We need a digital vortex mixer for the bench: you hold a capped tube on a pad, the pad circles, and the liquid spins up. Our buyers are teaching and routine labs that mix hundreds of tubes a day, 1.5, 15 and 50 ml (10.8, 16.9 and 29.3 mm across). Their complaint is sore wrists, so it has to start by itself when a tube is brought to the pad and stop when it leaves, with no pushing down. It also needs a continuous mode with a timer of up to an hour, and speed and time on a display. We'd sell about 3,000 a year at a middle price.

The tube tip should travel a circle 4 to 5 mm across, at up to 2,500 rpm or more. People don't aim, so give them at least 60 mm of pad. Allow 5 N from the tube in use, and 50 N when someone leans on the edge of the pad. It mustn't walk across the bench at full speed. It shares a cabinet with other gear, so stay within 160 mm wide, 210 mm deep and 100 mm high, and under 4.5 kg. It runs from our stock 12 V, 30 W adapter with a 5.5 x 2.1 mm barrel plug. Rooms are 5 to 40 °C. Tubes leak, and everything gets wiped with water or 70% ethanol, so spills mustn't reach the drive. The pad has to pull off by hand for washing, without the mixer lifting off the bench with it.

We're a small lab instrument maker. Two people assemble these with hand tools, and the tooling budget stretches to only one mould with a side slide.

---

## What the bench asks of the drive

A 4.5 mm circle sits in the middle of the 4 to 5 mm band, so the crank throw is 2.25 mm. I take a 3,000 rpm motor to have margin over 2,500. The pad then sees 0.00225 m × (314 rad/s)² = 222 m/s².

Three loads matter:
- **In use:** 5 N from the tube.
- **Leaning:** 50 N on the pad's edge, 38 mm from its centre and up to 40 mm from the motor's axis. That is 2.0 N m.
- **Unbalance:** I estimate 290 g mm for everything that circles. At 3,000 rpm that is 29 N, turning 50 times a second.

## Choices that shape the mixer

| Question | Option that loses | Why | Chosen |
|---|---|---|---|
| Drive | Motor beside the head, with a belt | Adds a shaft, bearings and pulleys; the direct stack already fits at 90 mm | Flat motor under the pad |
| Stop the pad spinning | Second, idle crank | Round path everywhere, but both throws and both centre distances must match within bearing play | Arm and link, for now |
| Stop walking | Weight alone | At the 4.5 kg limit, 44 N × 0.6 friction = 26 N, under the 29 N | Counterweight plus a heavy base |
| Weight | Flat steel plate | Seats at four heights need extra posts, and the room round the motor stays empty | Iron casting |
| Start | Switch under the pad | Needs the push the brief forbids | Infrared sensors |
| Seal | Bellows from head to deck | Flexes 50 times a second, 1.4 million times in 8 hours | Umbrella that circles with the head |

## A crank that carries the pad round without turning it

The bought brushless motor is 57 mm across and 28 mm long, with an 8 mm shaft in two 608 bearings. It gives 38 N mm. A 5 N tube that grips fully, 30 mm off centre on the worst side, asks 5 N × 3.7 mm = 18.5 N mm.

A steel eccentric on the shaft carries another 608 bearing on its pin, and the carrier sits on that. Leaning on the pad's edge puts 2.0 N m into the shaft, and the rocking couple below up to 1.1 N m. Its flatted section has a modulus of about 45 mm³, so the stress is at most about 69 MPa. Mild steel bears some 180 MPa in rotating bending, or 90 MPa if the notch halves it.

A 47 mm arm under the carrier is tied to the base by a 24 mm link. The carrier sways 2.25/47, or ±2.7°, but cannot spin. This costs roundness away from the middle. At 30 mm off centre along the arm, the path stays 4.5 mm one way but is 1.6 mm the other way on the arm's side and 7.4 mm on the far side. Even a 70 mm arm, about the longest that 160 mm of width has room for, would leave 2.6 and 6.4 mm. That misses the brief, so two idle cranks must replace arm and link before release, with their bearings seated in rubber to take up small differences in throw and centre distance. This changes drive, base and balance, and room, wear and price have to be worked out.

## Staying put at full speed

A steel sector opposite the pin gives an estimated 300 g mm against the 290. The 10 g mm left over makes 1 N.

Head and counterweight lie at different heights, so a rocking couple remains. It is at most 29 N × 38 mm = 1.1 N m. The 3.8 kg mixer weighs 37 N, and its feet stand at least 46 mm to each side, which resists 1.7 N m; the rear feet, 33 mm behind the motor's axis, still give 1.2 N m. Most of the weight is the iron base, which fills the room round the motor and rises as a guard round the counterweight.

## Starting without a push

Two reflective sensors look up through red windows in the deck, one on each side at the front. Prisms under the windows lean the beams 25 to 30° inward. From 59 mm off the axis they pass close to it roughly 90 to 115 mm above the pad, where a hand holds a 15 or 50 ml tube. A 1.5 ml tube is held lower, so its start needs a test. At 40 mm above the pad the beams pass 29 to 35 mm from the axis; if the hand misses them, the prisms must lean more.

An encoder knob with a push switch sets speed, time and mode. A touch key switches the power. Key and display lie under one lens, which has a single hole for the knob's shaft.

## A head that pulls off but does not rattle

The pad's disc has a stub in a 6° taper with a flat, so it seats without play. Two fingers, 6 x 1.2 mm and 9.9 mm to the bead, have a stiffness of about 7.4 N/mm in acetal. Bent 0.7 mm through the throat, each presses with 5.2 N. The beads' 45° flanks lean to 39° as the fingers bend, and friction adds 8.5°, so pulling off takes about 2 × 5.2 × tan(39° + 8.5°) = 11 N. Seated, they stay bent 0.3 mm on a 45° ledge and draw the taper home. After a 50 N push the wedged taper asks 50 N × tan 2.5° / tan 14.5° = 8.4 N and the seated fingers 5.5 N, so 14 N in all. A pull at one edge tips the mixer at 20 N, and fingers 1.7 mm thick would ask 11 N × (1.7/1.2)³ = 31 N. The thin ones hold the taper with only a third of the force, so the edge pull, running at 3,000 rpm and leaning have to be tested before release.

## Keeping spills above the deck

The deck's collar stands 2.5 mm above its highest ripple. A silicone boot on the carrier's stem hangs over it and clears it by 0.8 mm above and over 1 mm at the side, at the extreme of the orbit. The housing laps over the lower body's lip, and lens, windows and deck are glued in. A 4 mm hole drains the motor's pocket.

## Pieces and tools for 3,000 a year

| Piece | Material | Process | What it asks |
|---|---|---|---|
| Base | Cast iron | Sand casting, milled seats, powder coat | 1.5 to 2° draft, stock on the pads |
| Lower body | ABS | Injection moulding | The one side slide, for the power socket |
| Upper housing | PC-ABS | Injection moulding | Tilted screw pilots drilled afterwards |
| Deck, knob | ABS | Injection moulding | Straight pull |
| Lens, windows | PC | Injection moulding, polished tools | Ledges for glue |
| Carrier | PBT-GF30 | Injection moulding | Bearing seat bored, catch milled |
| Backing disc | Acetal | Injection moulding | Windows over the finger beads |
| Link | Acetal sheet | Laser cutting | Reamed eyes |
| Pad; boot | EPDM; silicone | Compression moulding | Lips that stretch off the core |
| Motor plate, counterweight, retainer | S235 steel | Laser cutting, zinc plating | Small holes drilled |
| Eccentric | 11SMnPb30 steel | Turning | Bore off centre |
| Three kinds of board | FR4 | Etching, reflow | Clear screw lands |

Motor, bearing, encoder, display, socket, feet and screws are bought.

## Putting it together

1. Screw the motor to its plate. Build up the crank with counterweight, retainer, bearing and carrier, then lock it on the shaft.
2. Glue the lens into the housing. Fit windows and sensor boards to the deck and glue it in, then add panel board and knob. This is the lid.
3. Screw the control board and drive to the base and fit the link.
4. Lower the body over the drive, screw it from below and stick on the feet. Plug in the wires from above.
5. Plug in the lid's wires, set it on and drive its six screws from below, through the plinth and the body's hollow columns.
6. Stretch on the boot and press on the head.

## Check against the brief

| Target | Verdict |
|---|---|
| 160 x 210 x 100 mm | Met: 141 x 190 x 90 mm, without the adapter's plug, which has 20 mm left and is to be measured |
| Under 4.5 kg | Met: 3.8 kg |
| 2,500 rpm | Met by the motor's rating of 3,000 rpm |
| 4 to 5 mm circle | Met in the middle at 4.5 mm; missed toward the rim |
| 60 mm of pad | Met: 67 mm of studs |
| The three tube sizes | Grip to be tested |
| 5 N in use | Met for torque: about 18.5 of 38 N mm |
| 50 N on the edge | Shaft met: 69 of some 90 MPa; disc and tilt of the single carrier bearing to be tested |
| No walking | To be tested; 1 N left over by estimate |
| 12 V, 30 W adapter and plug | Met: 24 W at most, 5.5 x 2.1 mm socket |
| Starts and stops without a push | No force needed; sensing to be tested |
| Timer and display | Display fitted; timing to be tested |
| Pad off without lifting the mixer | Met straight up: up to about 14 N against 37 N. By one edge, 37 N × 46/84 mm = 20 N tips the mixer; that is over the 14 N, but the stub may jam in its taper: to be tested, the taper widened if it does, and until it has passed the other hand must hold the mixer |
| Spills, ethanol, 5 to 40 °C | To be tested; heat in the closed body to be worked out |
| One mould with a slide | Lower body has it; not met until the rear wall of the upper housing's lens recess, which undercuts the straight pull by 0.16 mm, leans more |
| Middle price | Not costed |
| Two people, hand tools | Not shown: force and hand press for the bearing's press fits to be worked out |
| Hundreds of tubes a day | Life of bearings and cranks to be worked out |

Other weak spots: the bent acetal fingers will relax with time, so the force they keep must be worked out, and the glued deck cannot be replaced apart from the housing. The model still has the arm and link, not yet the two idle cranks.

design.py (build123d, millimetres) builds the pieces and their assembly, and ends with product, the parts list, where each made piece names the folder of its shop programs. Part 1 of 2:

FILE: design.py
import functools
import math

from build123d import *


# Housing. The motor's axis is the origin; outlines are arcs, given at the top of the tower.
WALL, DRAFT, CORE_DRAFT = 2.5, 1, 0.6
HALF, FRONT, REAR, TOWER_FRONT, WIDEST = 70, -119.5, 69.5, -70, -23
SIDE_R, FRONT_R, REAR_R, TOWER_R = 290, 270, 245, 330
FRONT_CORNER, REAR_CORNER, TOWER_CORNER = 24, 26, 38
SOLE_HALF, SOLE_FRONT, SOLE_REAR, SOLE_CORNER = 68, -117, 63, 22
FOOT_H, SOLE, TOP = 3, 11.5, 75.5
SLOPE, SEAM_Z, SKIRT, CONSOLE_Y = 7.5, 45.1, 3, -97
SEAM = Plane(Pos(0, CONSOLE_Y, SEAM_Z) * Rot(SLOPE, 0, 0))
CONSOLE = SEAM.offset(SKIRT)
COVE = [(2.6, -0.15), (1.3, 0.3), (0.45, 1.1), (-0.2, 2.5)]  # reach from the tower, height over the console
LIP, DECK_LIP, PLAY = 1.4, 2, 0.2
COLUMNS, COLUMN_TOP = [(s * x, y) for s in (1, -1) for x, y in ((48, -54), (32, 50))], 67  # under the deck
POSTS, POST_TOP = [(48, -84), (-48, -84)], 33  # under the console
COLUMN_R, BOSS_R, SEAT_H, TIE_Z = 5, 3.1, 9, 37
SEATS = [(s * x, y) for s in (1, -1) for x, y in ((44, -99), (18, 51))]
FEET = [(s * x, y) for s in (1, -1) for x, y in ((48, -69), (46, 33))]
JACK_SEAT_R = 8
JACK = Plane(Pos(0, 64.2, 30) * Rot(-90 - DRAFT, 0, 0))  # socket for a 5.5 x 2.1 barrel plug

# Deck: crests and troughs as (distance from the axis, height)
RIPPLES = [(66, 77.5), (62, 77), (57, 78.3), (51.5, 77.1), (45.5, 78.6), (39.5, 76.9), (24, 78.8)]
DECK_WALL = 2.2
COLLAR_R, COLLAR_TOP = 17.5, 81.3
WINDOWS = [Pos(s * 43, -40) * Rot(0, 0, s * 36) for s in (1, -1)]
WINDOW_W, WINDOW_R, WINDOW_ARC, WINDOW_TOP, WINDOW_SEAT = 3.8, 24, 35, 77, 74.5
WINDOW_FLANGE, SENSOR_Z, SENSOR_HOLES = 1.2, 66.4, [(-14, 0), (14, 0)]
EYES, PRISM = [(-5, -0.8), (5, -0.8)], 2.8  # emitter and receiver, each under a prism

# Console, in its own plane
LENS_HALF, LENS_FRONT, LENS_REAR, LENS_CORNER, LENS_T, BEZEL_W, BEZEL_H = 54, -17.5, 18, 15, 2, 3, 1
DISPLAY, KNOB_AT, KEY_AT = (52, 21), (-40, 2), (35, -4)
KNOB_Z, KNOB_H, KNOB_R, KNOB_SKIRT_R, KNOB_ANGLE = 2.3, 9, 7.8, 11.5, -60
KNOB_WALL, KNOB_TRAVEL = 1.8, 0.5
PANEL_Z, PANEL_HOLES, DISPLAY_H = -7.5, [(-32, 12), (-32, -9.5), (32, 11), (45, -4)], 6
PANEL, PILOT, PILOT_DEPTH = CONSOLE.offset(PANEL_Z), 1.8, 5.2
BOARD_T, CONTROL_Y, CONTROL_Z, CONTROL_SIZE = 1.6, -80, 16, (70, 44)
CONTROL_HOLES = [(x, y) for x in (-31, 31) for y in (-18, 18)]
PLUGS = {"power": (20, 17), "motor": (4, 17.5), "hall": (-7.5, 17.5), "panel": (-13, -17.5), "right": (31, 0), "left": (-31, 0)}
PANEL_PLUG, SENSOR_WIRES = (17, -3), (0, 3.5)

# What clicks in the bought encoder. Heights count from the panel board.
DOME_R, DOME_T, DOME_RISE, DOME_Z, DOME_PRELOAD = 4.5, 0.08, 0.3, 1.2, 0.02
PLUNGER_Z = DOME_Z + DOME_RISE + DOME_T - DOME_PRELOAD
DETENTS, WHEEL_R, WHEEL_Z, WHEEL_H, NOTCH, NOTCH_W = 20, 4, 2.2, 1.6, 0.2, 0.7  # flanks of 30 degrees
LEAF_X, LEAF_L, LEAF_SPAN, LEAF_T, LEAF_PRELOAD = 4.2, 11, 9.5, 0.12, 0.1

# Base and drive
PLINTH_INSET = 4.3
GATE_FLAT = SOLE_REAR - PLINTH_INSET - 0.5
BALLAST, BALLAST_TOP, COUNTERBORE, DRIVER_HOLE = [(32, -54), (59, -33), (59, 0), (55, 31), (33, 41)], 36, 3.5, 7
POCKET_R, POCKET_Z, GUARD_HALF, GUARD_FRONT, GUARD_TOP, GUARD_SILL = 30, 8, 38, -47, 62, 53
PLATE_Z, PLATE_T, PLATE_HOLES = 37.5, 4, [(x, y) for x in (-28, 28) for y in (-28, 28)]
MOTOR_D, MOTOR_L, PILOT_D, SHAFT_D, SHAFT_FLAT, SHAFT_L = 57, 28, 25, 8, 3.5, 19
MOTOR_HOLES = [(22, 0), (0, 22), (-22, 0), (0, -22)]
CONTROL_POSTS = [(x, y + CONTROL_Y) for x, y in CONTROL_HOLES]
THROW, CRANK_ANGLE = 2.25, -60  # half of the 4.5 orbit
HUB_Z, HUB_D, HUB_H, NECK_D, SHOULDER_D, SHOULDER_H, SET_SCREW_Z = 42.5, 28, 7.5, 16, 11, 0.7, 3.8
HUB_BORE = PLATE_Z + SHAFT_L - HUB_Z  # the motor's shaft bottoms in the bore
WEIGHT_R, WEIGHT_ARC, WEIGHT_HOLES = 28, 140, [(-7, 8.5), (-7, -8.5)]
BEARING_Z, BORE, BEARING_D, BEARING_W = 59.5, 8, 22, 7  # 608 bearing
SEAT_D, PIN_D, PIN_Z, EDGE = BEARING_D - 0.06, BORE + 0.006, BEARING_Z - HUB_Z, 0.5  # 0.06 tight in the carrier, k5 on the pin
GROOVE_D, GROOVE_W, GROOVE_Z, ECCENTRIC_L = 6, 0.75, PIN_Z + BEARING_W, PIN_Z + BEARING_W + 2.2  # DIN 6799 clip
RETAINER_T, FLANGE_T, CUP_R, CUP_H, BOLT_R = 3, 3, 13.5, 11.7, 17.5
NIP = 0.15  # the outer ring stands proud of the flange, so that the retainer clamps it
CARRIER_HOLES = [(BOLT_R * math.cos(math.radians(a)), BOLT_R * math.sin(math.radians(a))) for a in (60, 180, 300)]
ARM, ARM_ANGLE, STRAP_L, STRAP_W, STRAP_T, EYE_D = 47, 3, 24, 10, 4, 5

# Head. Depths count from the mouth of the carrier's socket.
MOUTH_Z, STEM_R, SOCKET_R, SOCKET_TAPER, KEY, LEAD_IN = 83.5, 10, 7.5, 6, 1.2, 0.8  # the flat lies KEY inside the taper
TAPER_L, THROAT_R, CATCH_R, CATCH_DEPTH = 8, 6.2, 7.8, 10.9  # under the throat, a dovetail groove of 45 degrees is the catch
FINGER_W, FINGER_T, FINGER_L, BEAD, PRELOAD = 6, 1.2, 11.9, 0.7, 0.3  # a finger bends by BEAD in the throat and by PRELOAD when seated
CARRIER_H = MOUTH_Z - BEARING_Z
DISC_Z, DISC_T, DISC_HUB = 84.7, 2, 1
STRETCH = 0.4  # of the pad on its disc
PAD_R, PAD_T, PAD_LIP, PAD_ANGLE = 38, 1.8, 1.2, 116
STUD_D, STUD_H, STUD_FIRST, STUD_PITCH, STUD_RINGS = 2.7, 1.5, 3.85, 4.75, (6, 12, 18, 25, 25, 30, 30)

CRANK = Vector(THROW, 0).rotate(Axis.Z, CRANK_ANGLE)
PIVOT = CRANK + Vector(ARM, 0).rotate(Axis.Z, ARM_ANGLE)
ANCHOR = PIVOT + Vector(0, STRAP_L).rotate(Axis.Z, ARM_ANGLE)
TAPPED = [(PLATE_HOLES, PLATE_Z, 4, 3.3, 10, 12.5), (CONTROL_POSTS, CONTROL_Z, 3, 2.5, 6, 8), ([(ANCHOR.X, ANCHOR.Y)], BEARING_Z, 4, 3.3, 7, 9.5)]  # thread, drill and their depths
UP = (Align.CENTER, Align.CENTER, Align.MIN)
DOWN = (Align.CENTER, Align.CENTER, Align.MAX)


def plan(inset=0, front=FRONT, front_r=FRONT_R, corner=FRONT_CORNER, half=HALF, rear=REAR):
    """Four bowed sides with round corners."""
    with BuildSketch() as outline:
        with Locations(Pos(0, front + front_r) * Rot(0, 0, 90)):
            Circle(front_r - inset)
        for x, y, r, turn in ((half - SIDE_R, WIDEST, SIDE_R, 180), (SIDE_R - half, WIDEST, SIDE_R, 0), (0, rear - REAR_R, REAR_R, -90)):
            with Locations(Pos(x, y) * Rot(0, 0, turn)):
                Circle(r - inset, mode=Mode.INTERSECT)
        fillet(outline.vertices().sort_by(Axis.Y)[:2], corner - inset)
        fillet(outline.vertices().sort_by(Axis.Y)[-2:], REAR_CORNER - inset)
    return outline.face()


def tower_plan(inset=0, ahead=0):
    return plan(inset, TOWER_FRONT - ahead, TOWER_R, TOWER_CORNER)


def sole_plan(inset=0):
    return plan(inset, SOLE_FRONT, FRONT_R, SOLE_CORNER, SOLE_HALF, SOLE_REAR)


@functools.cache
def drafted(outline, inset=0):
    """An outline at the top of the tower, drawn down with the housing's draft."""
    return Solid.extrude_taper(Pos(Z=SOLE) * outline(inset - (TOP - SOLE) * math.tan(math.radians(DRAFT))), (0, 0, TOP - SOLE), DRAFT)


def level(outline, inset, plane):
    """Where a drafted wall meets a sloping plane."""
    return drafted(outline, inset).split(plane, Keep.BOTTOM).faces().filter_by(plane).sort_by(SortBy.AREA)[-1]


def turned(*profile):
    """A solid round z from (radius, height) corners."""
    with BuildPart() as part:
        with BuildSketch(Plane.XZ):
            Polygon(*profile, align=None)
        revolve()
    return part.part


def taper(r, z0, z1, draft=DRAFT):
    """A boss or core pin of radius r at its free end z1, growing toward z0."""
    return turned((0, z0), (r + abs(z1 - z0) * math.tan(math.radians(draft)), z0), (r, z1), (0, z1))


def ballast_plan():
    """The iron block round the motor, its corners cut to clear the body's columns."""
    with BuildSketch() as block:
        Polygon(*BALLAST, *[(-x, y) for x, y in BALLAST[::-1]], align=None)
        fillet(block.vertices(), 8)
    return block.face()


def seat_pad(r, floor, top):
    """A cast pad with a fillet at its foot."""
    with BuildPart() as pad:
        with BuildSketch(Plane.XZ) as section:
            Polygon((0, floor - 1), (r + 2.1, floor - 1), (r + 2.1, floor), (r, floor), (r - 0.5, floor + 10), (0, floor + 10), align=None)
            fillet(section.vertices().sort_by_distance((r, floor, 0))[0], 2)
        revolve()
        split(bisect_by=Plane.XY.offset(top), keep=Keep.BOTTOM)
    return pad.part


def casting(stock=0):
    """Plinth and ballast, which rises as a guard round the counterweight; with so much stock on the pads that are milled."""
    floor, top = BALLAST_TOP, GUARD_TOP
    with BuildPart() as base:
        for z in (FOOT_H, SOLE - 1):  # drafted both ways from the parting
            with BuildSketch(Plane.XY.offset(POCKET_Z)):
                add(sole_plan(PLINTH_INSET))
            extrude(amount=z - POCKET_Z, taper=2)
        fillet(base.edges().group_by(Axis.Z)[0], 1.5)
        with BuildSketch(Plane.XY.offset(SOLE - 1)):
            add(ballast_plan())
        extrude(amount=top - SOLE + 1, taper=1.5)
        fillet([e for e in base.edges(Select.LAST) if e.bounding_box().size.Z < 0.01], 3)
        for corner, size in (((-GUARD_HALF, -GUARD_HALF, floor), (2 * GUARD_HALF, 100)), ((-HALF, GUARD_FRONT - 20, floor), (2 * HALF, 20)),
                             ((0, PIVOT.Y - 12, GUARD_SILL), (HALF, 70))):  # inside the guard, ahead of it, and under arm and strap
            with BuildSketch(mode=Mode.PRIVATE) as room:
                RectangleRounded(*size, 7, align=(Align.MIN, Align.MIN))
            hollow = Solid.extrude_taper(Pos(corner) * room.face(), (0, 0, top), -2)
            add(hollow.fillet(3, hollow.edges().group_by(Axis.Z)[0]), mode=Mode.SUBTRACT)
        with BuildSketch(Plane.XZ) as pocket:  # room for the motor
            Polygon((0, POCKET_Z), (POCKET_R, POCKET_Z), (POCKET_R + 1, floor), (0, floor), align=None)
            fillet(pocket.vertices().group_by(Axis.Y)[0].sort_by(Axis.X)[-1], 3)
        revolve(mode=Mode.SUBTRACT)
        with BuildSketch(Plane.XZ) as notch:  # way for the motor's leads
            Polygon((-6, 26), (6, 26), (7, top), (-7, top), align=None)
            fillet(notch.vertices().group_by(Axis.Y)[0], 4)
        extrude(amount=4 - BALLAST[0][1], mode=Mode.SUBTRACT)
        for places, r, foot, z in ((PLATE_HOLES, 4.6, floor, PLATE_Z), (SEATS, 3.9, SOLE - 1, SOLE), (CONTROL_POSTS, 3.7, SOLE - 1, CONTROL_Z), ([ANCHOR], 4.8, GUARD_SILL, BEARING_Z)):
            with Locations(*places):
                add(seat_pad(r, foot, z + stock))
    return base.part


def make_base():
    with BuildPart() as base:
        add(casting())
        split(bisect_by=Plane.XZ.offset(-GATE_FLAT))  # milled where the gate was
        for places, z, d, core, thread, depth in TAPPED:
            with Locations(*places):
                add(turned((0, z), (d / 2, z), (d / 2, z - thread), (core / 2, z - thread), (core / 2, z - depth), (0, z - depth - 0.3 * core)), mode=Mode.SUBTRACT)
        with Locations(Plane.YX.offset(-FOOT_H)):
            with Locations(*[(y, x) for x, y in SEATS]):
                CounterBoreHole(2, 4, COUNTERBORE)
        with Locations(*COLUMNS, *POSTS):  # the driver reaches the housing's screws
            Cylinder(DRIVER_HOLE / 2, SOLE, align=UP, mode=Mode.SUBTRACT)
        Cylinder(2, SOLE, align=UP, mode=Mode.SUBTRACT)  # drains the motor's pocket
    return base.part


def hull(inset):
    """The lower body's flaring form, from its sole to the seam."""
    sole = Pos(Z=SOLE + inset) * sole_plan(inset * 0.95)
    form = Solid.make_loft([sole.outer_wire(), level(plan, inset, SEAM).outer_wire()], ruled=True)
    return form.fillet(2 - inset / 3, form.edges().group_by(Axis.Z)[0])


def floor_opening():
    with BuildSketch() as opening:  # passes the drive and the control board
        add(ballast_plan())
        offset(amount=3)
        with Locations((0, CONTROL_Y + 10)):
            RectangleRounded(CONTROL_SIZE[0] + 6, CONTROL_SIZE[1] + 26, 4)
    return opening.face()


def make_lower_body():
    with BuildPart() as body:
        add(hull(0))
        add(hull(WALL), mode=Mode.SUBTRACT)
        extrude(level(plan, WALL / 2 + PLAY, SEAM) - level(plan, WALL, SEAM), LIP, dir=(0, 0, 1))  # the housing laps over this lip and sheds spills
        for places, top in ((COLUMNS, COLUMN_TOP), (POSTS, POST_TOP)):
            with Locations(*places):
                add(taper(COLUMN_R, SOLE + 1, top, CORE_DRAFT))
                add(taper(3.3, SOLE, top - WALL, CORE_DRAFT), mode=Mode.SUBTRACT)
                with Locations((0, 0, top)):
                    Hole(1.7, WALL + 1)
        with Locations(*SEATS):
            add(taper(3.6, SOLE + 1, SOLE + SEAT_H))
            add(taper(1.35, SOLE, SOLE + SEAT_H, CORE_DRAFT), mode=Mode.SUBTRACT)
        extrude(Pos(Z=SOLE) * floor_opening(), WALL, dir=(0, 0, 1), mode=Mode.SUBTRACT)
        with BuildSketch(JACK.offset(-WALL)):  # flat seat for the socket and its nut
            with Locations((0, 3.5)):
                Trapezoid(19, 26, 91)
        add(extrude(amount=2.3, mode=Mode.PRIVATE) & hull(WALL / 2))
        with BuildSketch(JACK):
            Circle(JACK_SEAT_R)
        extrude(amount=3, mode=Mode.SUBTRACT)
        with Locations(JACK):
            Hole(4.15, WALL + 1)
    return body.part


def lens_plan(grow=0):
    with BuildSketch() as outline:
        with Locations((0, LENS_REAR + grow)):
            Rectangle(2 * (LENS_HALF + grow), 60, align=(Align.CENTER, Align.MAX))
        with Locations((0, LENS_FRONT + FRONT_R)):
            Circle(FRONT_R + grow, mode=Mode.INTERSECT)
        fillet(outline.vertices(), LENS_CORNER + grow)
    return outline.face()


def stepped(inset):
    """Console and tower as one solid, so far inside the housing's skin."""
    return drafted(plan, inset).split(CONSOLE.offset(-inset), Keep.BOTTOM) + drafted(tower_plan, inset)


@functools.cache
def skin():
    """The housing's outside: a console with a round edge, the tower, and a cove at its foot that fades toward the sides."""
    cove = [level(functools.partial(tower_plan, ahead=reach + 0.8), 0.8, CONSOLE.offset(h)).outer_wire() for reach, h in COVE]
    with BuildPart() as form:
        add(drafted(plan, -0.1))
        split(bisect_by=CONSOLE, keep=Keep.BOTTOM)
        fillet(form.faces().filter_by(CONSOLE)[0].edges(), 1)
        add(drafted(plan), mode=Mode.INTERSECT)
        add(drafted(tower_plan))
        add(Solid.make_loft(cove))
    return form.part


def make_upper_housing(drilled=True):
    tray = CONSOLE.offset(BEZEL_H - LENS_T)
    with BuildPart() as housing:
        add(skin())
        split(bisect_by=SEAM, keep=Keep.TOP)
        add(stepped(WALL), mode=Mode.SUBTRACT)
        extrude(level(plan, WALL / 2, SEAM) - level(plan, WALL + PLAY, SEAM), LIP + 0.1, dir=(0, 0, 1), mode=Mode.SUBTRACT)
        loft([CONSOLE * lens_plan(BEZEL_W), CONSOLE.offset(BEZEL_H) * lens_plan(1.2)], ruled=True)
        with BuildSketch(CONSOLE.offset(BEZEL_H)):
            add(lens_plan(PLAY))
        extrude(amount=-LENS_T, taper=3, mode=Mode.SUBTRACT)
        with BuildSketch(tray):  # the lens lies in a tray, which is open for the display, the encoder and the touch spring
            RectangleRounded(DISPLAY[0] + 1.4, DISPLAY[1] + 1.4, 0.7)
            with Locations(KNOB_AT, KEY_AT):
                Circle(4.7)
        extrude(amount=WALL, dir=(0, 0, -1), mode=Mode.SUBTRACT)
        for x, y in PANEL_HOLES:  # upright posts for the panel board, drilled square to the console
            add((Pos(PANEL.from_local_coords((x, y, 2))) * taper(2.4, 3.6, -3)).split(PANEL, Keep.TOP))
            if drilled:
                add(PANEL * Pos(x, y) * turned((0, 0), (PILOT / 2, 0), (PILOT / 2, PILOT_DEPTH), (0, PILOT_DEPTH + 0.3 * PILOT)), mode=Mode.SUBTRACT)
        ceiling = CONSOLE.origin.Z + (POSTS[0][1] - CONSOLE_Y) * math.tan(math.radians(SLOPE)) - WALL
        with Locations(*POSTS):  # two screws hold the console down
            add(taper(BOSS_R, ceiling + 0.6, POST_TOP))
            add(taper(1.05, POST_TOP, ceiling - 0.5, CORE_DRAFT), mode=Mode.SUBTRACT)
    return housing.part


@functools.cache
def ripples():
    """The deck's skin: rings that are round in the middle and take the tower's outline at the edge."""
    edge = tower_plan().outer_wire()
    rim = [edge.position_at(k / 64) for k in range(64)]
    rows = [(HALF, TOP), (HALF - 0.02, TOP + 0.55), (HALF - 0.07, TOP + 1.1), (HALF - 0.8, TOP + 1.6), (HALF - 2.2, TOP + 1.9), RIPPLES[0]]
    for (r0, z0), (r1, z1) in zip(RIPPLES, RIPPLES[1:]):
        steps = max(3, round((r0 - r1) / 2))
        rows += [(r0 + (r1 - r0) * k / steps, z0 + (z1 - z0) * (1 - math.cos(math.pi * k / steps)) / 2) for k in range(1, steps + 1)]
    rings = []
    for r, z in rows:
        square = (r - RIPPLES[-1][0]) / (HALF - RIPPLES[-1][0])
        points = [p.normalized() * r * (1 + square * (p.length / HALF - 1)) + Vector(0, 0, z) for p in rim]
        rings.append(Wire([Edge.make_spline(points, periodic=True, parameters=list(range(len(points) + 1)))]))
    return Solid.make_loft(rings)


def window_plan(grow=0):
    with BuildSketch() as slot:
        with BuildLine(mode=Mode.PRIVATE) as path:
            CenterArc((0, WINDOW_R), WINDOW_R, -90 - WINDOW_ARC / 2, WINDOW_ARC)
        SlotArc(path.edge(), WINDOW_W + 2 * grow)
    return slot.face()


def make_deck():
    with BuildPart() as deck:
        add(ripples())
        extrude(Pos(Z=TOP) * tower_plan(WALL + PLAY), DECK_LIP, dir=(0, 0, -1))
        add(Pos(Z=-DECK_WALL) * ripples() & Solid.extrude(Pos(Z=TOP - 3) * tower_plan(WALL + 1.5), (0, 0, 10)), mode=Mode.SUBTRACT)
        add(taper(COLLAR_R, RIPPLES[-1][1] - 1, COLLAR_TOP))  # stands higher than a spill can on the ripples
        add(taper(COLLAR_R - 2, COLLAR_TOP, TOP), mode=Mode.SUBTRACT)
        with Locations(*COLUMNS):
            add(taper(BOSS_R, TOP + 1.2, COLUMN_TOP))
            add(taper(1.1, COLUMN_TOP, COLUMN_TOP + 8, CORE_DRAFT), mode=Mode.SUBTRACT)
        for place in WINDOWS:
            extrude(place * Pos(Z=WINDOW_SEAT) * window_plan(1.6), 2, dir=(0, 0, 1))
            add(Solid.extrude_taper(place * Pos(Z=WINDOW_SEAT) * window_plan(), (0, 0, 5), -DRAFT), mode=Mode.SUBTRACT)
            with Locations(*[place * Pos(at) for at in SENSOR_HOLES]):
                add(taper(2.4, TOP + 1.2, SENSOR_Z + BOARD_T))
                add(taper(0.85, SENSOR_Z + BOARD_T, TOP, CORE_DRAFT), mode=Mode.SUBTRACT)
    return deck.part


def make_window():
    with BuildPart() as window:
        extrude(window_plan(1.4), WINDOW_FLANGE, dir=(0, 0, -1))  # glue flange
        extrude(window_plan(-0.1), WINDOW_TOP - WINDOW_SEAT, dir=(0, 0, 1))
        for x, y in EYES:  # prisms of 45 degrees lean beam and view by some 25 degrees, onto the hand above the pad
            with BuildSketch(Plane.YZ.offset(x)):
                with Locations((y - PRISM / 2, -WINDOW_FLANGE)):
                    Polygon((0, 0), (PRISM, -PRISM), (PRISM + 0.5, -PRISM), (PRISM + 0.6, 0), align=None)
            extrude(amount=1.8, both=True)
    return window.part


def make_lens():
    with BuildPart() as lens:
        with BuildSketch(Plane.XY.offset(BEZEL_H)):
            add(lens_plan())
        extrude(amount=-LENS_T, taper=3)
        with Locations(KNOB_AT):  # a collar under the knob keeps spills out of the shaft's hole
            add(taper(5.5, 0, BEZEL_H + 1.1))
            add(taper(4, BEZEL_H - LENS_T, BEZEL_H + 1.1), mode=Mode.SUBTRACT)
    return lens.part


def flatted(d, flat):
    with BuildSketch() as section:
        Circle(d / 2)
        with Locations((-flat, 0)):
            Rectangle(d, d, align=(Align.MAX, Align.CENTER), mode=Mode.SUBTRACT)
    return section.face()


def make_knob():
    with BuildPart() as knob:
        with BuildSketch(Plane.XZ) as section:
            with BuildLine():
                Polyline((KNOB_R + 0.2, 4.5), (KNOB_R, KNOB_H), (0, KNOB_H), (0, KNOB_H - KNOB_WALL), (KNOB_R - KNOB_WALL, KNOB_H - KNOB_WALL),
                         (KNOB_R - 1.3, 3), (KNOB_SKIRT_R - 2.5, 0), (KNOB_SKIRT_R, 0), (KNOB_SKIRT_R, 0.9))
                RadiusArc((KNOB_SKIRT_R, 0.9), (KNOB_R + 0.2, 4.5), 4.2)
            make_face()
            fillet(section.vertices().group_by(Axis.Y)[-1].sort_by(Axis.X)[-1], 0.8)
        revolve()
        add(taper(4.2, KNOB_H - 1, 1))
        with BuildSketch():  # for a 6 mm shaft flatted to 4.5, which crushes five ribs by 0.1
            add(flatted(6.08, 1.54))
            with PolarLocations(3.4, 3, -70, 210):
                Circle(0.5, mode=Mode.SUBTRACT)
            with Locations((-1.9, 1.5), (-1.9, -1.5)):
                Circle(0.5, mode=Mode.SUBTRACT)
        extrude(amount=KNOB_H - KNOB_WALL, mode=Mode.SUBTRACT)
        with PolarLocations(KNOB_R + 2, 6):  # finger flutes
            add(turned((0, 3.5), (1.6, 3.5), (2.3, 5), (2.4, KNOB_H), (0, KNOB_H)), mode=Mode.SUBTRACT)
        with Locations((KNOB_R + 1.5, 0, 1.7)):  # index pip
            Sphere(0.7)
    return knob.part


def make_motor_plate():
    with BuildPart() as plate:
        with BuildSketch():
            RectangleRounded(70, 70, 7)
            for places, d in (([(0, 0)], PILOT_D + 0.5), (PLATE_HOLES, 4.5), (MOTOR_HOLES, 3.4)):
                with Locations(*places):
                    Circle(d / 2, mode=Mode.SUBTRACT)
        extrude(amount=PLATE_T)
    return plate.part


def make_eccentric():
    """Turned about the crank pin; the motor's bore lies off centre, toward -x, with one set screw on the shaft's flat and one square to it."""
    hub, neck, shoulder, pin, shaft = HUB_D / 2, NECK_D / 2, SHOULDER_D / 2, PIN_D / 2, SHAFT_D / 2
    with BuildPart() as eccentric:
        add(turned((0, 0), (hub - EDGE, 0), (hub, EDGE), (hub, HUB_H - EDGE), (hub - EDGE, HUB_H), (neck, HUB_H), (neck, PIN_Z - SHOULDER_H), (shoulder, PIN_Z - SHOULDER_H),
                   (shoulder, PIN_Z), (pin, PIN_Z), (pin, GROOVE_Z), (GROOVE_D / 2, GROOVE_Z), (GROOVE_D / 2, GROOVE_Z + GROOVE_W), (pin, GROOVE_Z + GROOVE_W),
                   (pin, ECCENTRIC_L - EDGE), (pin - EDGE, ECCENTRIC_L), (0, ECCENTRIC_L)))
        with Locations((-THROW, 0)):
            add(turned((0, 0), (shaft + EDGE, 0), (shaft, EDGE), (shaft, HUB_BORE), (0, HUB_BORE + 0.3 * SHAFT_D)), mode=Mode.SUBTRACT)
        with Locations(*[Pos(-THROW, 0, SET_SCREW_Z) * Rot(0, 0, angle) * Rot(0, 90, 0) for angle in (180, 90)]):
            Cylinder(2, hub, align=UP, mode=Mode.SUBTRACT)
        with Locations(*WEIGHT_HOLES):
            Hole(1.5, HUB_H)
    return eccentric.part


def make_counterweight():
    """Cancels the 290 g mm of head, carrier, bearing and eccentric."""
    tip = Vector(-WEIGHT_R - 10, 0).rotate(Axis.Z, -WEIGHT_ARC / 2)
    with BuildPart() as weight:
        with BuildSketch() as outline:
            Polygon((4, 0), (tip.X, tip.Y), (-WEIGHT_R - 10, tip.Y), (-WEIGHT_R - 10, -tip.Y), (tip.X, -tip.Y), align=None)
            Circle(WEIGHT_R, mode=Mode.INTERSECT)
            Circle(HUB_D / 2)
            fillet([v for v in outline.vertices() if abs(v.Y) > 1], 2)
            Circle(NECK_D / 2 + 0.25, mode=Mode.SUBTRACT)
            with Locations(*WEIGHT_HOLES):
                Circle(1.7, mode=Mode.SUBTRACT)
        extrude(amount=PLATE_T)
    return weight.part


def lobes():
    with BuildSketch() as outline:
        Circle(CUP_R + 1)
        with PolarLocations(BOLT_R - 3, 3, 60):
            SlotCenterToCenter(6, 8)
    return outline.face()


def make_retainer():
    """Clamps the bearing in the carrier; its arm takes the strap."""
    with BuildPart() as retainer:
        with BuildSketch() as outline:
            add(lobes())
            with Locations((ARM / 2, 0)):
                SlotCenterToCenter(ARM, STRAP_W)
            fillet([v for v in outline.vertices() if abs(v.center().length - CUP_R - 1) < 0.01 and abs(v.Y) > 1], 1.5)
            Circle(BEARING_D / 2 - 1.5, mode=Mode.SUBTRACT)
            with Locations(*CARRIER_HOLES):
                Circle(1.5, mode=Mode.SUBTRACT)
            with Locations((ARM, 0)):
                Circle(2, mode=Mode.SUBTRACT)
        extrude(amount=RETAINER_T)
    return retainer.part


def on_taper(depth, off=0):
    """Radius and height of a point on the taper that holds the head."""
    return SOCKET_R + off - depth * math.tan(math.radians(SOCKET_TAPER)), -depth


def keyed(*side):
    """A solid round z from the (radius, height) corners of its side, with a flat toward +x that follows them."""
    top, bottom = side[0][1], side[-1][1]
    with BuildPart() as part:
        add(turned((0, top), *side, (0, bottom)))
        with BuildSketch(Plane.XZ):
            Polygon((-STEM_R, top), *[(r - KEY, z) for r, z in side], (-STEM_R, bottom), align=None)
        extrude(amount=STEM_R, both=True, mode=Mode.INTERSECT)
    return part.part


def make_carrier(stock=0):
    """With stock, it is the moulding before the bearing's seat is bored and the catch is cut."""
    seat, floor = SEAT_D / 2 - stock, CUP_H - CARRIER_H
    with BuildPart() as carrier:
        extrude(Pos(Z=NIP) * lobes(), FLANGE_T - NIP, dir=(0, 0, 1), taper=DRAFT)
        add(taper(CUP_R, FLANGE_T, CUP_H))
        add(taper(STEM_R, CUP_H, CARRIER_H, CORE_DRAFT))
        add(turned((0, 0), (SEAT_D / 2 + 0.5, 0), (seat + stock / 2, 1 + stock), (seat, BEARING_W), (9.5, BEARING_W), (9.4, CUP_H - 1.9), (0, CUP_H - 1.9)), mode=Mode.SUBTRACT)
        with Locations((0, 0, CARRIER_H)):
            add(keyed(on_taper(0, LEAD_IN), on_taper(LEAD_IN), on_taper(TAPER_L), (THROAT_R, -TAPER_L - 0.8), (THROAT_R - 0.05, floor)), mode=Mode.SUBTRACT)
            if not stock:
                add(turned((0, 3 - CATCH_DEPTH), (CATCH_R - 3, 3 - CATCH_DEPTH), (CATCH_R, -CATCH_DEPTH), (0, -CATCH_DEPTH)), mode=Mode.SUBTRACT)
        with Locations(*CARRIER_HOLES):
            Hole(1.7, FLANGE_T)
    return carrier.part


def make_strap(stock=0):
    """A stiff link that lets the carrier orbit and keeps it from spinning; with stock, before its eyes are reamed."""
    with BuildPart() as strap:
        with BuildSketch():
            SlotCenterToCenter(STRAP_L, STRAP_W)
            with GridLocations(STRAP_L, 0, 2, 1):
                Circle(EYE_D / 2 - stock, mode=Mode.SUBTRACT)
        extrude(amount=STRAP_T)
    return strap.part


def blade(width, y0, y1, z0, z1):
    """A drafted block from y0 to y1 that narrows from z0 to z1."""
    return Solid.extrude_taper(Face.make_rect(width, y1 - y0, Plane((0, (y0 + y1) / 2, z0), (1, 0, 0), (0, 0, z1 - z0))), (0, 0, z1 - z0), CORE_DRAFT)


def finger():
    """A snap finger toward +y, and the window through which steel forms its face and its bead's upper flank."""
    face, top = THROAT_R - 1, DISC_Z + DISC_T - MOUTH_Z
    crest = CATCH_R - THROAT_R - BEAD + PRELOAD - CATCH_DEPTH
    place = Pos(0, BEAD) * Rot(0, 0, -90)
    flank = place * turned((0, crest + 3), (THROAT_R - 3, crest + 3), (THROAT_R, crest), (0, crest))
    bead = place * turned((0, 1), (THROAT_R, 1), (THROAT_R, crest - 0.3), (THROAT_R - 1.2, -FINGER_L), (0, -FINGER_L))
    return blade(FINGER_W + 0.2, face - FINGER_T - 0.1, SOCKET_R, 1, -FINGER_L) & bead, blade(FINGER_W + 0.4, face - 0.1, SOCKET_R, top, crest) - flank


def make_backing_disc():
    """Its origin is the socket's mouth. The flatted stub wedges in the carrier's taper, and two preloaded fingers draw it down."""
    rim = DISC_Z - MOUTH_Z
    under, end = rim - DISC_HUB, TAPER_L - 0.3
    arm, window = finger()
    with BuildPart() as disc:
        add(keyed(on_taper(-under, 0.01), on_taper(end - 0.4, 0.01), on_taper(end, -0.4)))
        with PolarLocations(0, 2):  # room for the fingers, beside a web
            add(blade(FINGER_W + 2.6, 1, STEM_R, -end, under), mode=Mode.SUBTRACT)
        add(turned((0, under), (PAD_R - 7, under), (PAD_R - 5.5, rim), (PAD_R - PAD_T, rim), (PAD_R - PAD_T, rim + DISC_T), (0, rim + DISC_T)))
        add([arm, arm.mirror(Plane.XZ)])
        add([window, window.mirror(Plane.XZ)], mode=Mode.SUBTRACT)
    return disc.part


def make_pad():
    top, inner = DISC_T + PAD_T, PAD_R - PAD_T - STRETCH
    with BuildPart() as pad:
        add(turned((0, DISC_T), (inner, DISC_T), (inner, 0), (inner - 2.5, 0), (inner - 2.5, -PAD_LIP), (PAD_R, -PAD_LIP), (PAD_R, top), (0, top)))
        fillet(pad.edges().filter_by(GeomType.CIRCLE).group_by(SortBy.RADIUS)[-1], 0.6)
        with BuildSketch(Plane.XY.offset(top)):
            for ring, count in enumerate(STUD_RINGS):
                with PolarLocations(STUD_FIRST + ring * STUD_PITCH, count):
                    Circle(STUD_D / 2)
        extrude(amount=STUD_H)
    return pad.part


def make_boot():
    """An umbrella that is stretched 7% over the carrier's stem and orbits with it; its skirt hangs clear round the deck's collar."""
    bore, sleeve, skirt, web = STEM_R - 0.7, STEM_R + 1.1, COLLAR_R + THROW + 1.2, 1
    foot, under, hem = BEARING_Z + CUP_H, COLLAR_TOP + 0.8, RIPPLES[-1][1] + 0.8
    with BuildPart() as boot:
        with BuildSketch(Plane.XZ) as section:
            Polygon((bore, foot), (sleeve, foot), (sleeve, under), (skirt, under), (skirt, hem), (skirt + web, hem), (skirt + web, under + web), (bore, MOUTH_Z - 0.1), align=None)
            for corner, r in (((sleeve, under), 1.5), ((skirt, under), 0.5), ((skirt + web, under + web), 1.5)):
                fillet(section.vertices().sort_by_distance((*corner, 0))[0], r)
        revolve()
    return boot.part


def board(size, corner, holes, d, at=(0, 0)):
    with BuildPart() as bare:
        with BuildSketch():
            with Locations(at):
                RectangleRounded(*size, corner)
            with Locations(*holes):
                Circle(d / 2, mode=Mode.SUBTRACT)
        extrude(amount=BOARD_T)
    return bare.part


def make_control_board():
    return board(CONTROL_SIZE, 2, CONTROL_HOLES, 3.2)


def make_panel_board():
    with BuildPart() as panel:
        add(board((100, 31), 9, PANEL_HOLES, 2.4, (-1, 0.5)))
        with BuildSketch():  # slots for the encoder's lugs, and room for the console's bosses
            with Locations(KNOB_AT):
                with GridLocations(0, 11.2, 1, 2):
                    SlotOverall(2.8, 1.5)
            with Locations(*[(x, y - CONSOLE_Y - 0.6) for x, y in POSTS]):
                Circle(BOSS_R + 1.7)
        extrude(amount=BOARD_T, mode=Mode.SUBTRACT)
    return panel.part


def make_sensor_board():
    return board((34, 10), 2, SENSOR_HOLES, 2.4, (0, 0.5))


# Bought parts
def make_screw(d, length, head_d, head_h, point=0.4):
    tip = d / 2 - min(point, 0.4 * d)
    return turned((0, -length), (tip, -length), (d / 2, point - length), (d / 2, 0), (head_d / 2, 0), (head_d / 2, head_h / 2), (head_d / 3, head_h), (0, head_h))


def make_motor():
    with BuildPart() as motor:
        add(turned((0, -MOTOR_L), (MOTOR_D / 2, -MOTOR_L), (MOTOR_D / 2, 0), (PILOT_D / 2, 0), (PILOT_D / 2, 2), (SHAFT_D / 2 + 0.03, 2), (SHAFT_D / 2 + 0.03, 2 - MOTOR_L), (0, 2 - MOTOR_L)))
        with Locations(*MOTOR_HOLES):
            Cylinder(1.5, 6, align=DOWN, mode=Mode.SUBTRACT)
    return motor.part


def make_motor_shaft():
    with BuildPart() as shaft:
        add(turned((0, 2 - MOTOR_L), (SHAFT_D / 2, 2 - MOTOR_L), (SHAFT_D / 2, 5), (0, 5)))
        extrude(Pos(Z=5) * flatted(SHAFT_D, SHAFT_FLAT), SHAFT_L - 5, dir=(0, 0, 1))
    return shaft.part


def make_ring(bore, outside, width):
    return turned((bore / 2, 0), (outside / 2, 0), (outside / 2, width), (bore / 2, width))


def make_clip():
    with BuildPart() as clip:
        add(make_ring(6, 12, 0.7))
        Box(8, 5.3, 2, align=(Align.MIN, Align.CENTER, Align.CENTER), mode=Mode.SUBTRACT)
    return clip.part


def make_nut(flats, height, bore):
    with BuildPart() as nut:
        with BuildSketch():
            RegularPolygon(flats / 2, 6, major_radius=False)
            Circle(bore / 2, mode=Mode.SUBTRACT)
        extrude(amount=height)
    return nut.part


def make_tie(d):
    """Closed round a column or boss, with room for a lead toward -x."""
    with BuildPart() as tie:
        with BuildSketch():
            with Locations((-d / 2 - 5.6, 0)):
                Rectangle(4, 4.5)
            with Locations((-1.7, 0)):
                SlotCenterToCenter(3.4, d + 2)
                SlotCenterToCenter(3.4, d, mode=Mode.SUBTRACT)
        extrude(amount=2.5)
    return tie.part


def make_encoder():
    with BuildPart() as encoder:
        Box(12, 12, 4.5, align=UP)
        Cylinder(3.5, 9, align=UP)
        contact, ceiling = PLUNGER_Z - KNOB_TRAVEL - DOME_T, WHEEL_Z + WHEEL_H  # the dome stands on a ledge and snaps through onto the contact
        add(turned((0, contact), (DOME_R - 0.3, contact), (DOME_R - 0.3, DOME_Z), (DOME_R + 0.05, DOME_Z), (DOME_R + 0.05, ceiling), (3.03, ceiling), (3.03, 9), (0, 9)), mode=Mode.SUBTRACT)
        with Locations((LEAF_X + LEAF_T / 2, 0, WHEEL_Z + WHEEL_H / 2)):  # slots grip the leaf's ends, with room to bow between them
            Box(LEAF_T, LEAF_L + 0.1, WHEEL_H, mode=Mode.SUBTRACT)
            Box(1.2, LEAF_SPAN, WHEEL_H + 0.5, mode=Mode.SUBTRACT)
    return encoder.part


def make_encoder_dome():
    with BuildPart() as dome:
        with BuildSketch(Plane.XZ):
            with BuildLine():
                under, over = [TangentArc((0, z + DOME_RISE), (DOME_R, z), tangent=(1, 0)) for z in (0, DOME_T)]
                Line(under @ 0, over @ 0)
                Line(under @ 1, over @ 1)
            make_face()
        revolve()
    return dome.part


def make_encoder_leaf():
    """The detent spring, unbent: its nose presses into a notch of the shaft's wheel."""
    side = [(LEAF_X, -LEAF_L / 2), (LEAF_X, -0.7), (WHEEL_R - NOTCH - LEAF_PRELOAD, 0), (LEAF_X, 0.7), (LEAF_X, LEAF_L / 2)]
    with BuildPart() as leaf:
        with BuildSketch():
            Polygon(*[(x + LEAF_T, y) for x, y in side], *side[::-1], align=None)
        extrude(amount=WHEEL_H)
    return leaf.part


def make_encoder_shaft():
    with BuildPart() as shaft:
        add(turned((0, PLUNGER_Z), (0.5, PLUNGER_Z), (1, WHEEL_Z), (3, WHEEL_Z), (3, 10.5), (0, 10.5)))
        with BuildSketch(Plane.XY.offset(WHEEL_Z)):  # the detent wheel, which also holds the shaft in against the dome
            Circle(WHEEL_R)
            with PolarLocations(WHEEL_R, DETENTS, -KNOB_ANGLE):
                Polygon((-NOTCH, 0), (0, -NOTCH_W / 2), (0, NOTCH_W / 2), align=None, mode=Mode.SUBTRACT)
        extrude(amount=WHEEL_H)
        extrude(Pos(Z=10.5) * flatted(6, 1.5), KNOB_Z + KNOB_H - KNOB_WALL - PANEL_Z - 10.5, dir=(0, 0, 1))
    return shaft.part

if __name__ == "__main__":
    rotor = Rot(0, 0, CRANK_ANGLE)
    crank = rotor * Pos(THROW, 0)
    carrier = Pos(CRANK) * Rot(0, 0, ARM_ANGLE)
    panel = PANEL.location
    knob = Pos(KNOB_AT) * Rot(0, 0, KNOB_ANGLE)
    flip = Rot(180, 0, 0)
    window, sensor, foot = make_window(), make_sensor_board(), turned((0, -FOOT_H), (8.4, -FOOT_H), (10, 0), (0, 0))
    base_screw, deck_screw, small_screw = make_screw(3.5, 13, 6.6, 2.9, 2.8), make_screw(2.9, 9.5, 5.5, 2.4, 2.3), make_screw(2.2, 6.5, 4.2, 1.8, 1.8)
    plate_screw, motor_screw, board_screw = make_screw(4, 12, 8, 3.1), make_screw(3, 8, 5.6, 2.4), make_screw(3, 6, 5.6, 2.4)
    weight_screw, carrier_screw = make_screw(3, 10, 5.7, 1.65), make_screw(3, 6, 5.6, 2.4)
    light_stop = Box(4, 6, WINDOW_SEAT - WINDOW_FLANGE - SENSOR_Z - BOARD_T, align=UP)  # as fitted: its 7 mm of foam are squeezed by a quarter
    pivot = turned((0, -5), (2, -5), (2, 0), (EYE_D / 2 - 0.015, 0), (EYE_D / 2 - 0.015, 5), (4.5, 5), (4.5, 9), (0, 9))
    set_screw = turned((0, -8), (1.55, -8), (2, -7.5), (2, 0), (0, 0))
    column_tie, boss_tie = make_tie(2 * COLUMN_R + 2 * (COLUMN_TOP - TIE_Z) * math.tan(math.radians(CORE_DRAFT))), make_tie(2 * BOSS_R + 0.24)
    jack = turned((0, -13), (3.25, -13), (3.25, -8), (4, -8), (4, 0), (5, 0), (5, 2), (2.85, 2), (2.85, -7.5), (1, -7.5), (1, 0), (0, 0))
    assembly = Compound(children=[
        Location() * make_base(),  # Base-1
        *[Pos(*at, FOOT_H) * foot for at in FEET],  # Foot
        Location() * make_lower_body(),  # Lower body-1
        Location() * make_upper_housing(),  # Upper housing-1
        Location() * make_deck(),  # Deck-1
        *[at * Pos(Z=WINDOW_SEAT) * window for at in WINDOWS],  # Window
        *[at * Pos(Z=SENSOR_Z) * sensor for at in WINDOWS],  # Sensor board
        *[at * Pos(*hole, SENSOR_Z) * flip * small_screw for at in WINDOWS for hole in SENSOR_HOLES],  # Sensor screw
        *[at * Pos(0, -0.5, SENSOR_Z + BOARD_T) * light_stop for at in WINDOWS],  # Light stop
        *[Pos(*at, TIE_Z) * Rot(0, 0, turn) * column_tie for at, turn in zip(COLUMNS, (45, -20))],  # Cable tie
        *[Pos(*at, TIE_Z) * Rot(0, 0, -90) * boss_tie for at in POSTS],  # Sensor tie
        *[Pos(*at, COLUMN_TOP - WALL) * flip * deck_screw for at in COLUMNS],  # Deck screw
        *[Pos(*at, POST_TOP - WALL) * flip * deck_screw for at in POSTS],  # Console screw
        *[Pos(*at, FOOT_H + COUNTERBORE) * flip * base_screw for at in SEATS],  # Base screw
        CONSOLE.location * make_lens(),  # Lens-1
        panel * Pos(Z=-BOARD_T) * make_panel_board(),  # Panel board-1
        *[panel * Pos(*at, -BOARD_T) * flip * small_screw for at in PANEL_HOLES],  # Panel screw
        panel * Box(*DISPLAY, DISPLAY_H, align=UP),  # Display-1
        panel * Pos(KEY_AT) * make_ring(7.2, 8, BEZEL_H - LENS_T - PANEL_Z),  # Touch spring-1
        panel * Pos(KNOB_AT) * make_encoder(),  # Encoder-1
        panel * Pos(*KNOB_AT, DOME_Z) * make_encoder_dome(),  # Encoder dome-1
        panel * Pos(*KNOB_AT, WHEEL_Z) * make_encoder_leaf(),  # Encoder leaf-1
        panel * knob * make_encoder_shaft(),  # Encoder shaft-1
        CONSOLE.location * knob * Pos(Z=KNOB_Z) * make_knob(),  # Knob-1
        JACK.location * jack,  # Power socket-1
        JACK.location * Pos(Z=-WALL - 4) * make_nut(13, 4, 8),  # Socket nut-1
        Pos(0, CONTROL_Y, CONTROL_Z) * make_control_board(),  # Control board-1
        *[Pos(*at, CONTROL_Z + BOARD_T) * board_screw for at in CONTROL_POSTS],  # Board screw
        Pos(Z=PLATE_Z) * make_motor_plate(),  # Motor plate-1
        *[Pos(*at, PLATE_Z + PLATE_T) * plate_screw for at in PLATE_HOLES],  # Plate screw
        Pos(Z=PLATE_Z) * make_motor(),  # Motor-1
        rotor * Pos(Z=PLATE_Z) * make_motor_shaft(),  # Motor shaft-1
        *[Pos(*at, PLATE_Z + PLATE_T) * motor_screw for at in MOTOR_HOLES],  # Motor screw
        crank * Pos(Z=HUB_Z) * make_eccentric(),  # Eccentric-1
        *[rotor * Rot(0, 0, turn) * Pos(tip + 8, 0, HUB_Z + SET_SCREW_Z) * Rot(0, 90, 0) * set_screw for turn, tip in ((180, SHAFT_FLAT), (90, SHAFT_D / 2))],  # Set screw
        crank * Pos(Z=HUB_Z + HUB_H) * make_counterweight(),  # Counterweight-1
        *[crank * Pos(*at, HUB_Z + HUB_H + PLATE_T) * weight_screw for at in WEIGHT_HOLES],  # Weight screw
        crank * Pos(Z=BEARING_Z) * make_ring(BORE, 12.5, BEARING_W),  # Inner ring-1
        carrier * Pos(Z=BEARING_Z) * make_ring(12.6, BEARING_D, BEARING_W),  # Outer ring-1
        crank * Pos(Z=BEARING_Z + BEARING_W) * make_clip(),  # Circlip-1
        carrier * Pos(Z=BEARING_Z - RETAINER_T) * make_retainer(),  # Retainer-1
        carrier * Pos(Z=BEARING_Z) * make_carrier(),  # Carrier-1
        *[carrier * Pos(*at, BEARING_Z + FLANGE_T) * carrier_screw for at in CARRIER_HOLES],  # Carrier screw
        Pos((PIVOT + ANCHOR) / 2) * Pos(Z=BEARING_Z + 0.05) * Rot(0, 0, ARM_ANGLE + 90) * make_strap(),  # Strap-1
        *[Pos(at) * Pos(Z=BEARING_Z) * pivot for at in (ANCHOR, PIVOT)],  # Shoulder screw
        carrier * make_boot(),  # Boot-1
        carrier * Pos(Z=MOUTH_Z) * make_backing_disc(),  # Backing disc-1
        Pos(CRANK) * Pos(Z=DISC_Z) * Rot(0, 0, PAD_ANGLE) * make_pad(),  # Pad-1
    ])

    def made(folder, material, finish):
        return {"folder": folder, "material": material, "finish": finish}

    def copies(name, count):
        return [f"{name}-{k + 1}" for k in range(count)]

    def put(way, travel, *names):
        return {"put": list(names), "from": list(way), "travel": travel}

    def lead(d, *points):
        return {"d": d, "finish": "black plastic", "through": [["frame", list(at), list(way)] for at, way in points]}

    def plug(name):
        return PLUGS[name][0], PLUGS[name][1] + CONTROL_Y, CONTROL_Z + BOARD_T

    def on(place, *at):
        return (place * Pos(*at)).position

    up, down, face, lift = (0, 0, 1), (0, 0, -1), CONSOLE.z_dir, FINGER_L
    motor = "brushless DC motor 12 V 20 W 3000 rpm with Hall sensors, 57 x 28, shaft 8 x 19 located in two 608 ball bearings"
    encoder, knob_at, pad_top = "rotary encoder 11 mm, 20 detents of 12 N mm, with push switch 4.5 N, flatted shaft 6 x 12.5", on(CONSOLE.location, *KNOB_AT, KNOB_Z + KNOB_H), DISC_Z + DISC_T + PAD_T
    product = {
        "name": "Digital vortex mixer with infrared start",
        "yearly": 3000,
        "pieces": {
            "Base": made("base", "cast iron", "black paint"),
            "Lower body": made("lower_body", "ABS", "#3a3a3e plastic"),
            "Upper housing": made("upper_housing", "PC-ABS", "#0a0a0b plastic"),
            "Deck": made("deck", "ABS", "#7d7d82 plastic"),
            "Window": made("window", "PC", "#d0383c plastic"),
            "Lens": made("lens", "PC", "#050506 clear"),
            "Knob": made("knob", "ABS", "#1c1c1e plastic"),
            "Motor plate": made("motor_plate", "mild steel S235", "zinc steel"),
            "Eccentric": made("eccentric", "free-cutting steel 11SMnPb30", "blackened steel"),
            "Counterweight": made("counterweight", "mild steel S235", "zinc steel"),
            "Retainer": made("retainer", "mild steel S235", "zinc steel"),
            "Carrier": made("carrier", "PBT-GF30", "black plastic"),
            "Strap": made("strap", "acetal (POM)", "black plastic"),
            "Boot": made("boot", "silicone", "black rubber"),
            "Backing disc": made("backing_disc", "acetal (POM)", "black plastic"),
            "Pad": made("pad", "rubber EPDM", "black rubber"),
            "Control board": made("control_board", "FR4", "green"),
            "Panel board": made("panel_board", "FR4", "black"),
            "Sensor board": made("sensor_board", "FR4", "black"),
            "Motor": {"bought": motor, "material": "steel", "finish": "zinc steel", "grams": 300,
                      "threads": [{"male": False, "d": 3, "pitch": 0.5, "from": [*at, 0], "to": [*at, -6]} for at in MOTOR_HOLES]},
            "Motor shaft": {"bought": motor, "material": "steel", "finish": "steel", "grams": 17},
            "Inner ring": {"bought": "BEARING 608"},
            "Outer ring": {"bought": "BEARING 608"},
            "Circlip": {"bought": "DIN6799 6"},
            "Encoder": {"bought": encoder, "material": "zinc", "finish": "zinc steel", "grams": 4},
            "Encoder shaft": {"bought": encoder, "material": "aluminium", "finish": "aluminium", "grams": 1},
            "Encoder dome": {"bought": encoder, "material": "stainless spring steel 301", "finish": "steel", "grams": 0.04, "flexible": True},
            "Encoder leaf": {"bought": encoder, "material": "stainless spring steel 301", "finish": "steel", "grams": 0.02, "flexible": True},
            "Display": {"bought": "segment LCD display with white LED backlight, 52 x 21, 5 V 0.1 W", "material": "glass", "finish": "#26262a plastic", "grams": 10},
            "Touch spring": {"bought": "touch key spring 8 x 9, tinned", "material": "spring steel", "finish": "tin", "grams": 0.3},
            "Light stop": {"bought": "self-adhesive black foam strip 4 x 7, 6 long", "material": "foam", "finish": "black rubber", "grams": 0.02},
            "Cable tie": {"bought": "cable tie 2.5 x 100, trimmed", "material": "PA6", "finish": "black plastic", "grams": 0.2},
            "Sensor tie": {"bought": "cable tie 2.5 x 100, trimmed", "material": "PA6", "finish": "black plastic", "grams": 0.15},
            "Power socket": {"bought": "JACK 5.5x2.1"},
            "Socket nut": {"bought": "ISO4035 M8x1"},
            "Foot": {"bought": "FOOT 20x3"},
            "Shoulder screw": {"bought": "shoulder screw 5 f9 x 5, M4 x 5, hardened and ground", "material": "steel", "finish": "steel", "grams": 3,
                               "threads": [{"male": True, "d": 4, "pitch": 0.7, "from": [0, 0, 0], "to": [0, 0, -5]}]},
            "Set screw": {"bought": "ISO4026 M4x8"},
            "Base screw": {"bought": "TAPPING 3.5x13"},
            "Deck screw": {"bought": "TAPPING 2.9x9.5"},
            "Console screw": {"bought": "TAPPING 2.9x9.5"},
            "Panel screw": {"bought": "TAPPING 2.2x6.5"},
            "Sensor screw": {"bought": "TAPPING 2.2x6.5"},
            "Plate screw": {"bought": "ISO7045 M4x12"},
            "Motor screw": {"bought": "ISO7045 M3x8"},
            "Board screw": {"bought": "ISO7045 M3x6"},
            "Carrier screw": {"bought": "ISO7045 M3x6"},
            "Weight screw": {"bought": "ISO7380 M3x10"},
        },
        "bodies": {
            "frame": ["Base-1"],
            "rotor": ["Motor shaft-1", "Eccentric-1", *copies("Set screw", 2), "Counterweight-1", *copies("Weight screw", 2), "Inner ring-1", "Circlip-1"],
            "carrier": ["Carrier-1", "Outer ring-1", "Retainer-1", *copies("Carrier screw", 3), "Shoulder screw-2", "Boot-1"],
            "strap": ["Strap-1"],
            "head": ["Backing disc-1", "Pad-1"],
            "knob": ["Knob-1", "Encoder shaft-1"],
        },
        "joins": [
            *[[name, "Base-1", "glue"] for name in copies("Foot", 4)],
            *[[name, "Deck-1", "glue"] for name in copies("Window", 2)],
            *[[name, "Panel board-1", "solder"] for name in ("Display-1", "Encoder-1", "Touch spring-1")],
            *[[*pair, "glue"] for pair in zip(copies("Light stop", 2), copies("Sensor board", 2))],
            *[[name, "Lower body-1", "tie"] for name in copies("Cable tie", 2)],
            *[[name, "Upper housing-1", "tie"] for name in copies("Sensor tie", 2)],
            ["Lens-1", "Upper housing-1", "glue"],
            ["Deck-1", "Upper housing-1", "glue"],  # all round the lip, which seals the seam
            ["Knob-1", "Encoder shaft-1", "press"],
            ["Inner ring-1", "Eccentric-1", "press"],
            ["Outer ring-1", "Carrier-1", "press"],
            ["Circlip-1", "Eccentric-1", "snap"],
            ["Boot-1", "Carrier-1", "press"],
            ["Pad-1", "Backing disc-1", "snap"],
            # Thread locker on all that turns or shakes; at the socket, a kind that ABS bears
            *[[name, into, "glue"] for screw, count, into in (
                ("Set screw", 2, "Eccentric-1"), ("Weight screw", 2, "Eccentric-1"), ("Carrier screw", 3, "Retainer-1"), ("Motor screw", 4, "Motor-1"), ("Plate screw", 4, "Base-1"),
                ("Board screw", 4, "Base-1"), ("Socket nut", 1, "Power socket-1")) for name in copies(screw, count)],
            ["Shoulder screw-1", "Base-1", "glue"],
            ["Shoulder screw-2", "Retainer-1", "glue"],
        ],
        "joints": [
            {"name": "motor", "type": "hinge", "on": "frame", "moves": "rotor", "at": [0, 0, PLATE_Z], "axis": up},
            {"name": "bearing", "type": "hinge", "on": "rotor", "moves": "carrier", "at": [CRANK.X, CRANK.Y, BEARING_Z + BEARING_W / 2], "axis": up},
            {"name": "strap", "type": "hinge", "on": "frame", "moves": "strap", "at": [ANCHOR.X, ANCHOR.Y, BEARING_Z + 2], "axis": up},
            {"name": "head", "type": "slide", "on": "carrier", "moves": "head", "at": [CRANK.X, CRANK.Y, MOUTH_Z - TAPER_L / 2], "axis": up, "range": [0, lift],
             "comes_out": True, "holds_by": ["Backing disc-1", "Carrier-1"]},
            {"name": "knob", "type": "turn-slide", "on": "frame", "moves": "knob", "at": knob_at, "axis": -face, "range": {"slide": [0, KNOB_TRAVEL]},
             "holds_by": ["Encoder-1", "Encoder shaft-1"]},
        ],
        "loops": [{"between": ["strap", "carrier"], "at": [PIVOT.X, PIVOT.Y, BEARING_Z + 2], "axis": up}],
        "limbs": [{"name": name, "of": "Backing disc-1", "box": [[-FINGER_W / 2 - 0.3, min(s * 3, s * 8), -FINGER_L - 0.5], [FINGER_W / 2 + 0.3, max(s * 3, s * 8), 0]],
                   "at": on(carrier, 0, s * (THROAT_R - 1 - FINGER_T / 2), MOUTH_Z), "axis": Vector(-s, 0).rotate(Axis.Z, ARM_ANGLE), "range": [0, 4.6]}
                  for name, s in (("finger A", 1), ("finger B", -1))],
        "followers": [{"joint": name, "between": [name, "Carrier-1"], "toward": -1} for name in ("finger A", "finger B")],
        "bends": [["Encoder dome-1", "Encoder shaft-1"], ["Encoder leaf-1", "Encoder shaft-1"]],
        "cables": [  # each is a loom of several wires with a plug; the slack to plug in the lifted lid lies under the console, ahead of ties and guard
            lead(2.5, (on(JACK.location, 0, 0, -13), (0, -1, 0)), ((8, 46, 29), (1, 0, 0)), ((25.5, 52.4, TIE_Z + 1), up), ((33, 58, 45), (1, 0, 0)), ((57, 36, 40), (0.3, -1, 0)),
                 ((62.5, -10, 40), (0, -1, 0)), ((59, -40, 44), (-0.7, -1, 0)), ((42, -50, 45), (-1, -1, 0)), ((43.1, -58.9, TIE_Z + 1), down), ((30, -63, 30), (-1, 0, -0.2)), (plug("power"), down)),
            *[lead(3, ((x, -MOTOR_D / 2, 31), (0, -1, 0)), ((x, -54, 31), (0, -1, 0)), (plug(name), down)) for x, name in ((2, "motor"), (-2, "hall"))],
            lead(3, (on(panel, *PANEL_PLUG, -BOARD_T), -face), ((2, -97, 28), (-1, 0, 0)), (plug("panel"), down)),
            *[lead(2.5, (on(at, *SENSOR_WIRES, SENSOR_Z), down), ((s * 39, -42, 63.8), (-0.3 * s, -1, 0)), ((s * 37, -52, 59), (0, -1, -1.5)), ((s * 37, -64, 44.5), (0.3 * s, -1, -0.3)), ((s * 46, -75, 43), (0.3 * s, -1, 0)),
                   ((s * 48, -79.3, TIE_Z + 1), down), ((s * 44, -75, 33.5), (-s, 0.3, -0.3)), (plug(side), down)) for at, s, side in zip(WINDOWS, (1, -1), ("right", "left"))],
        ],
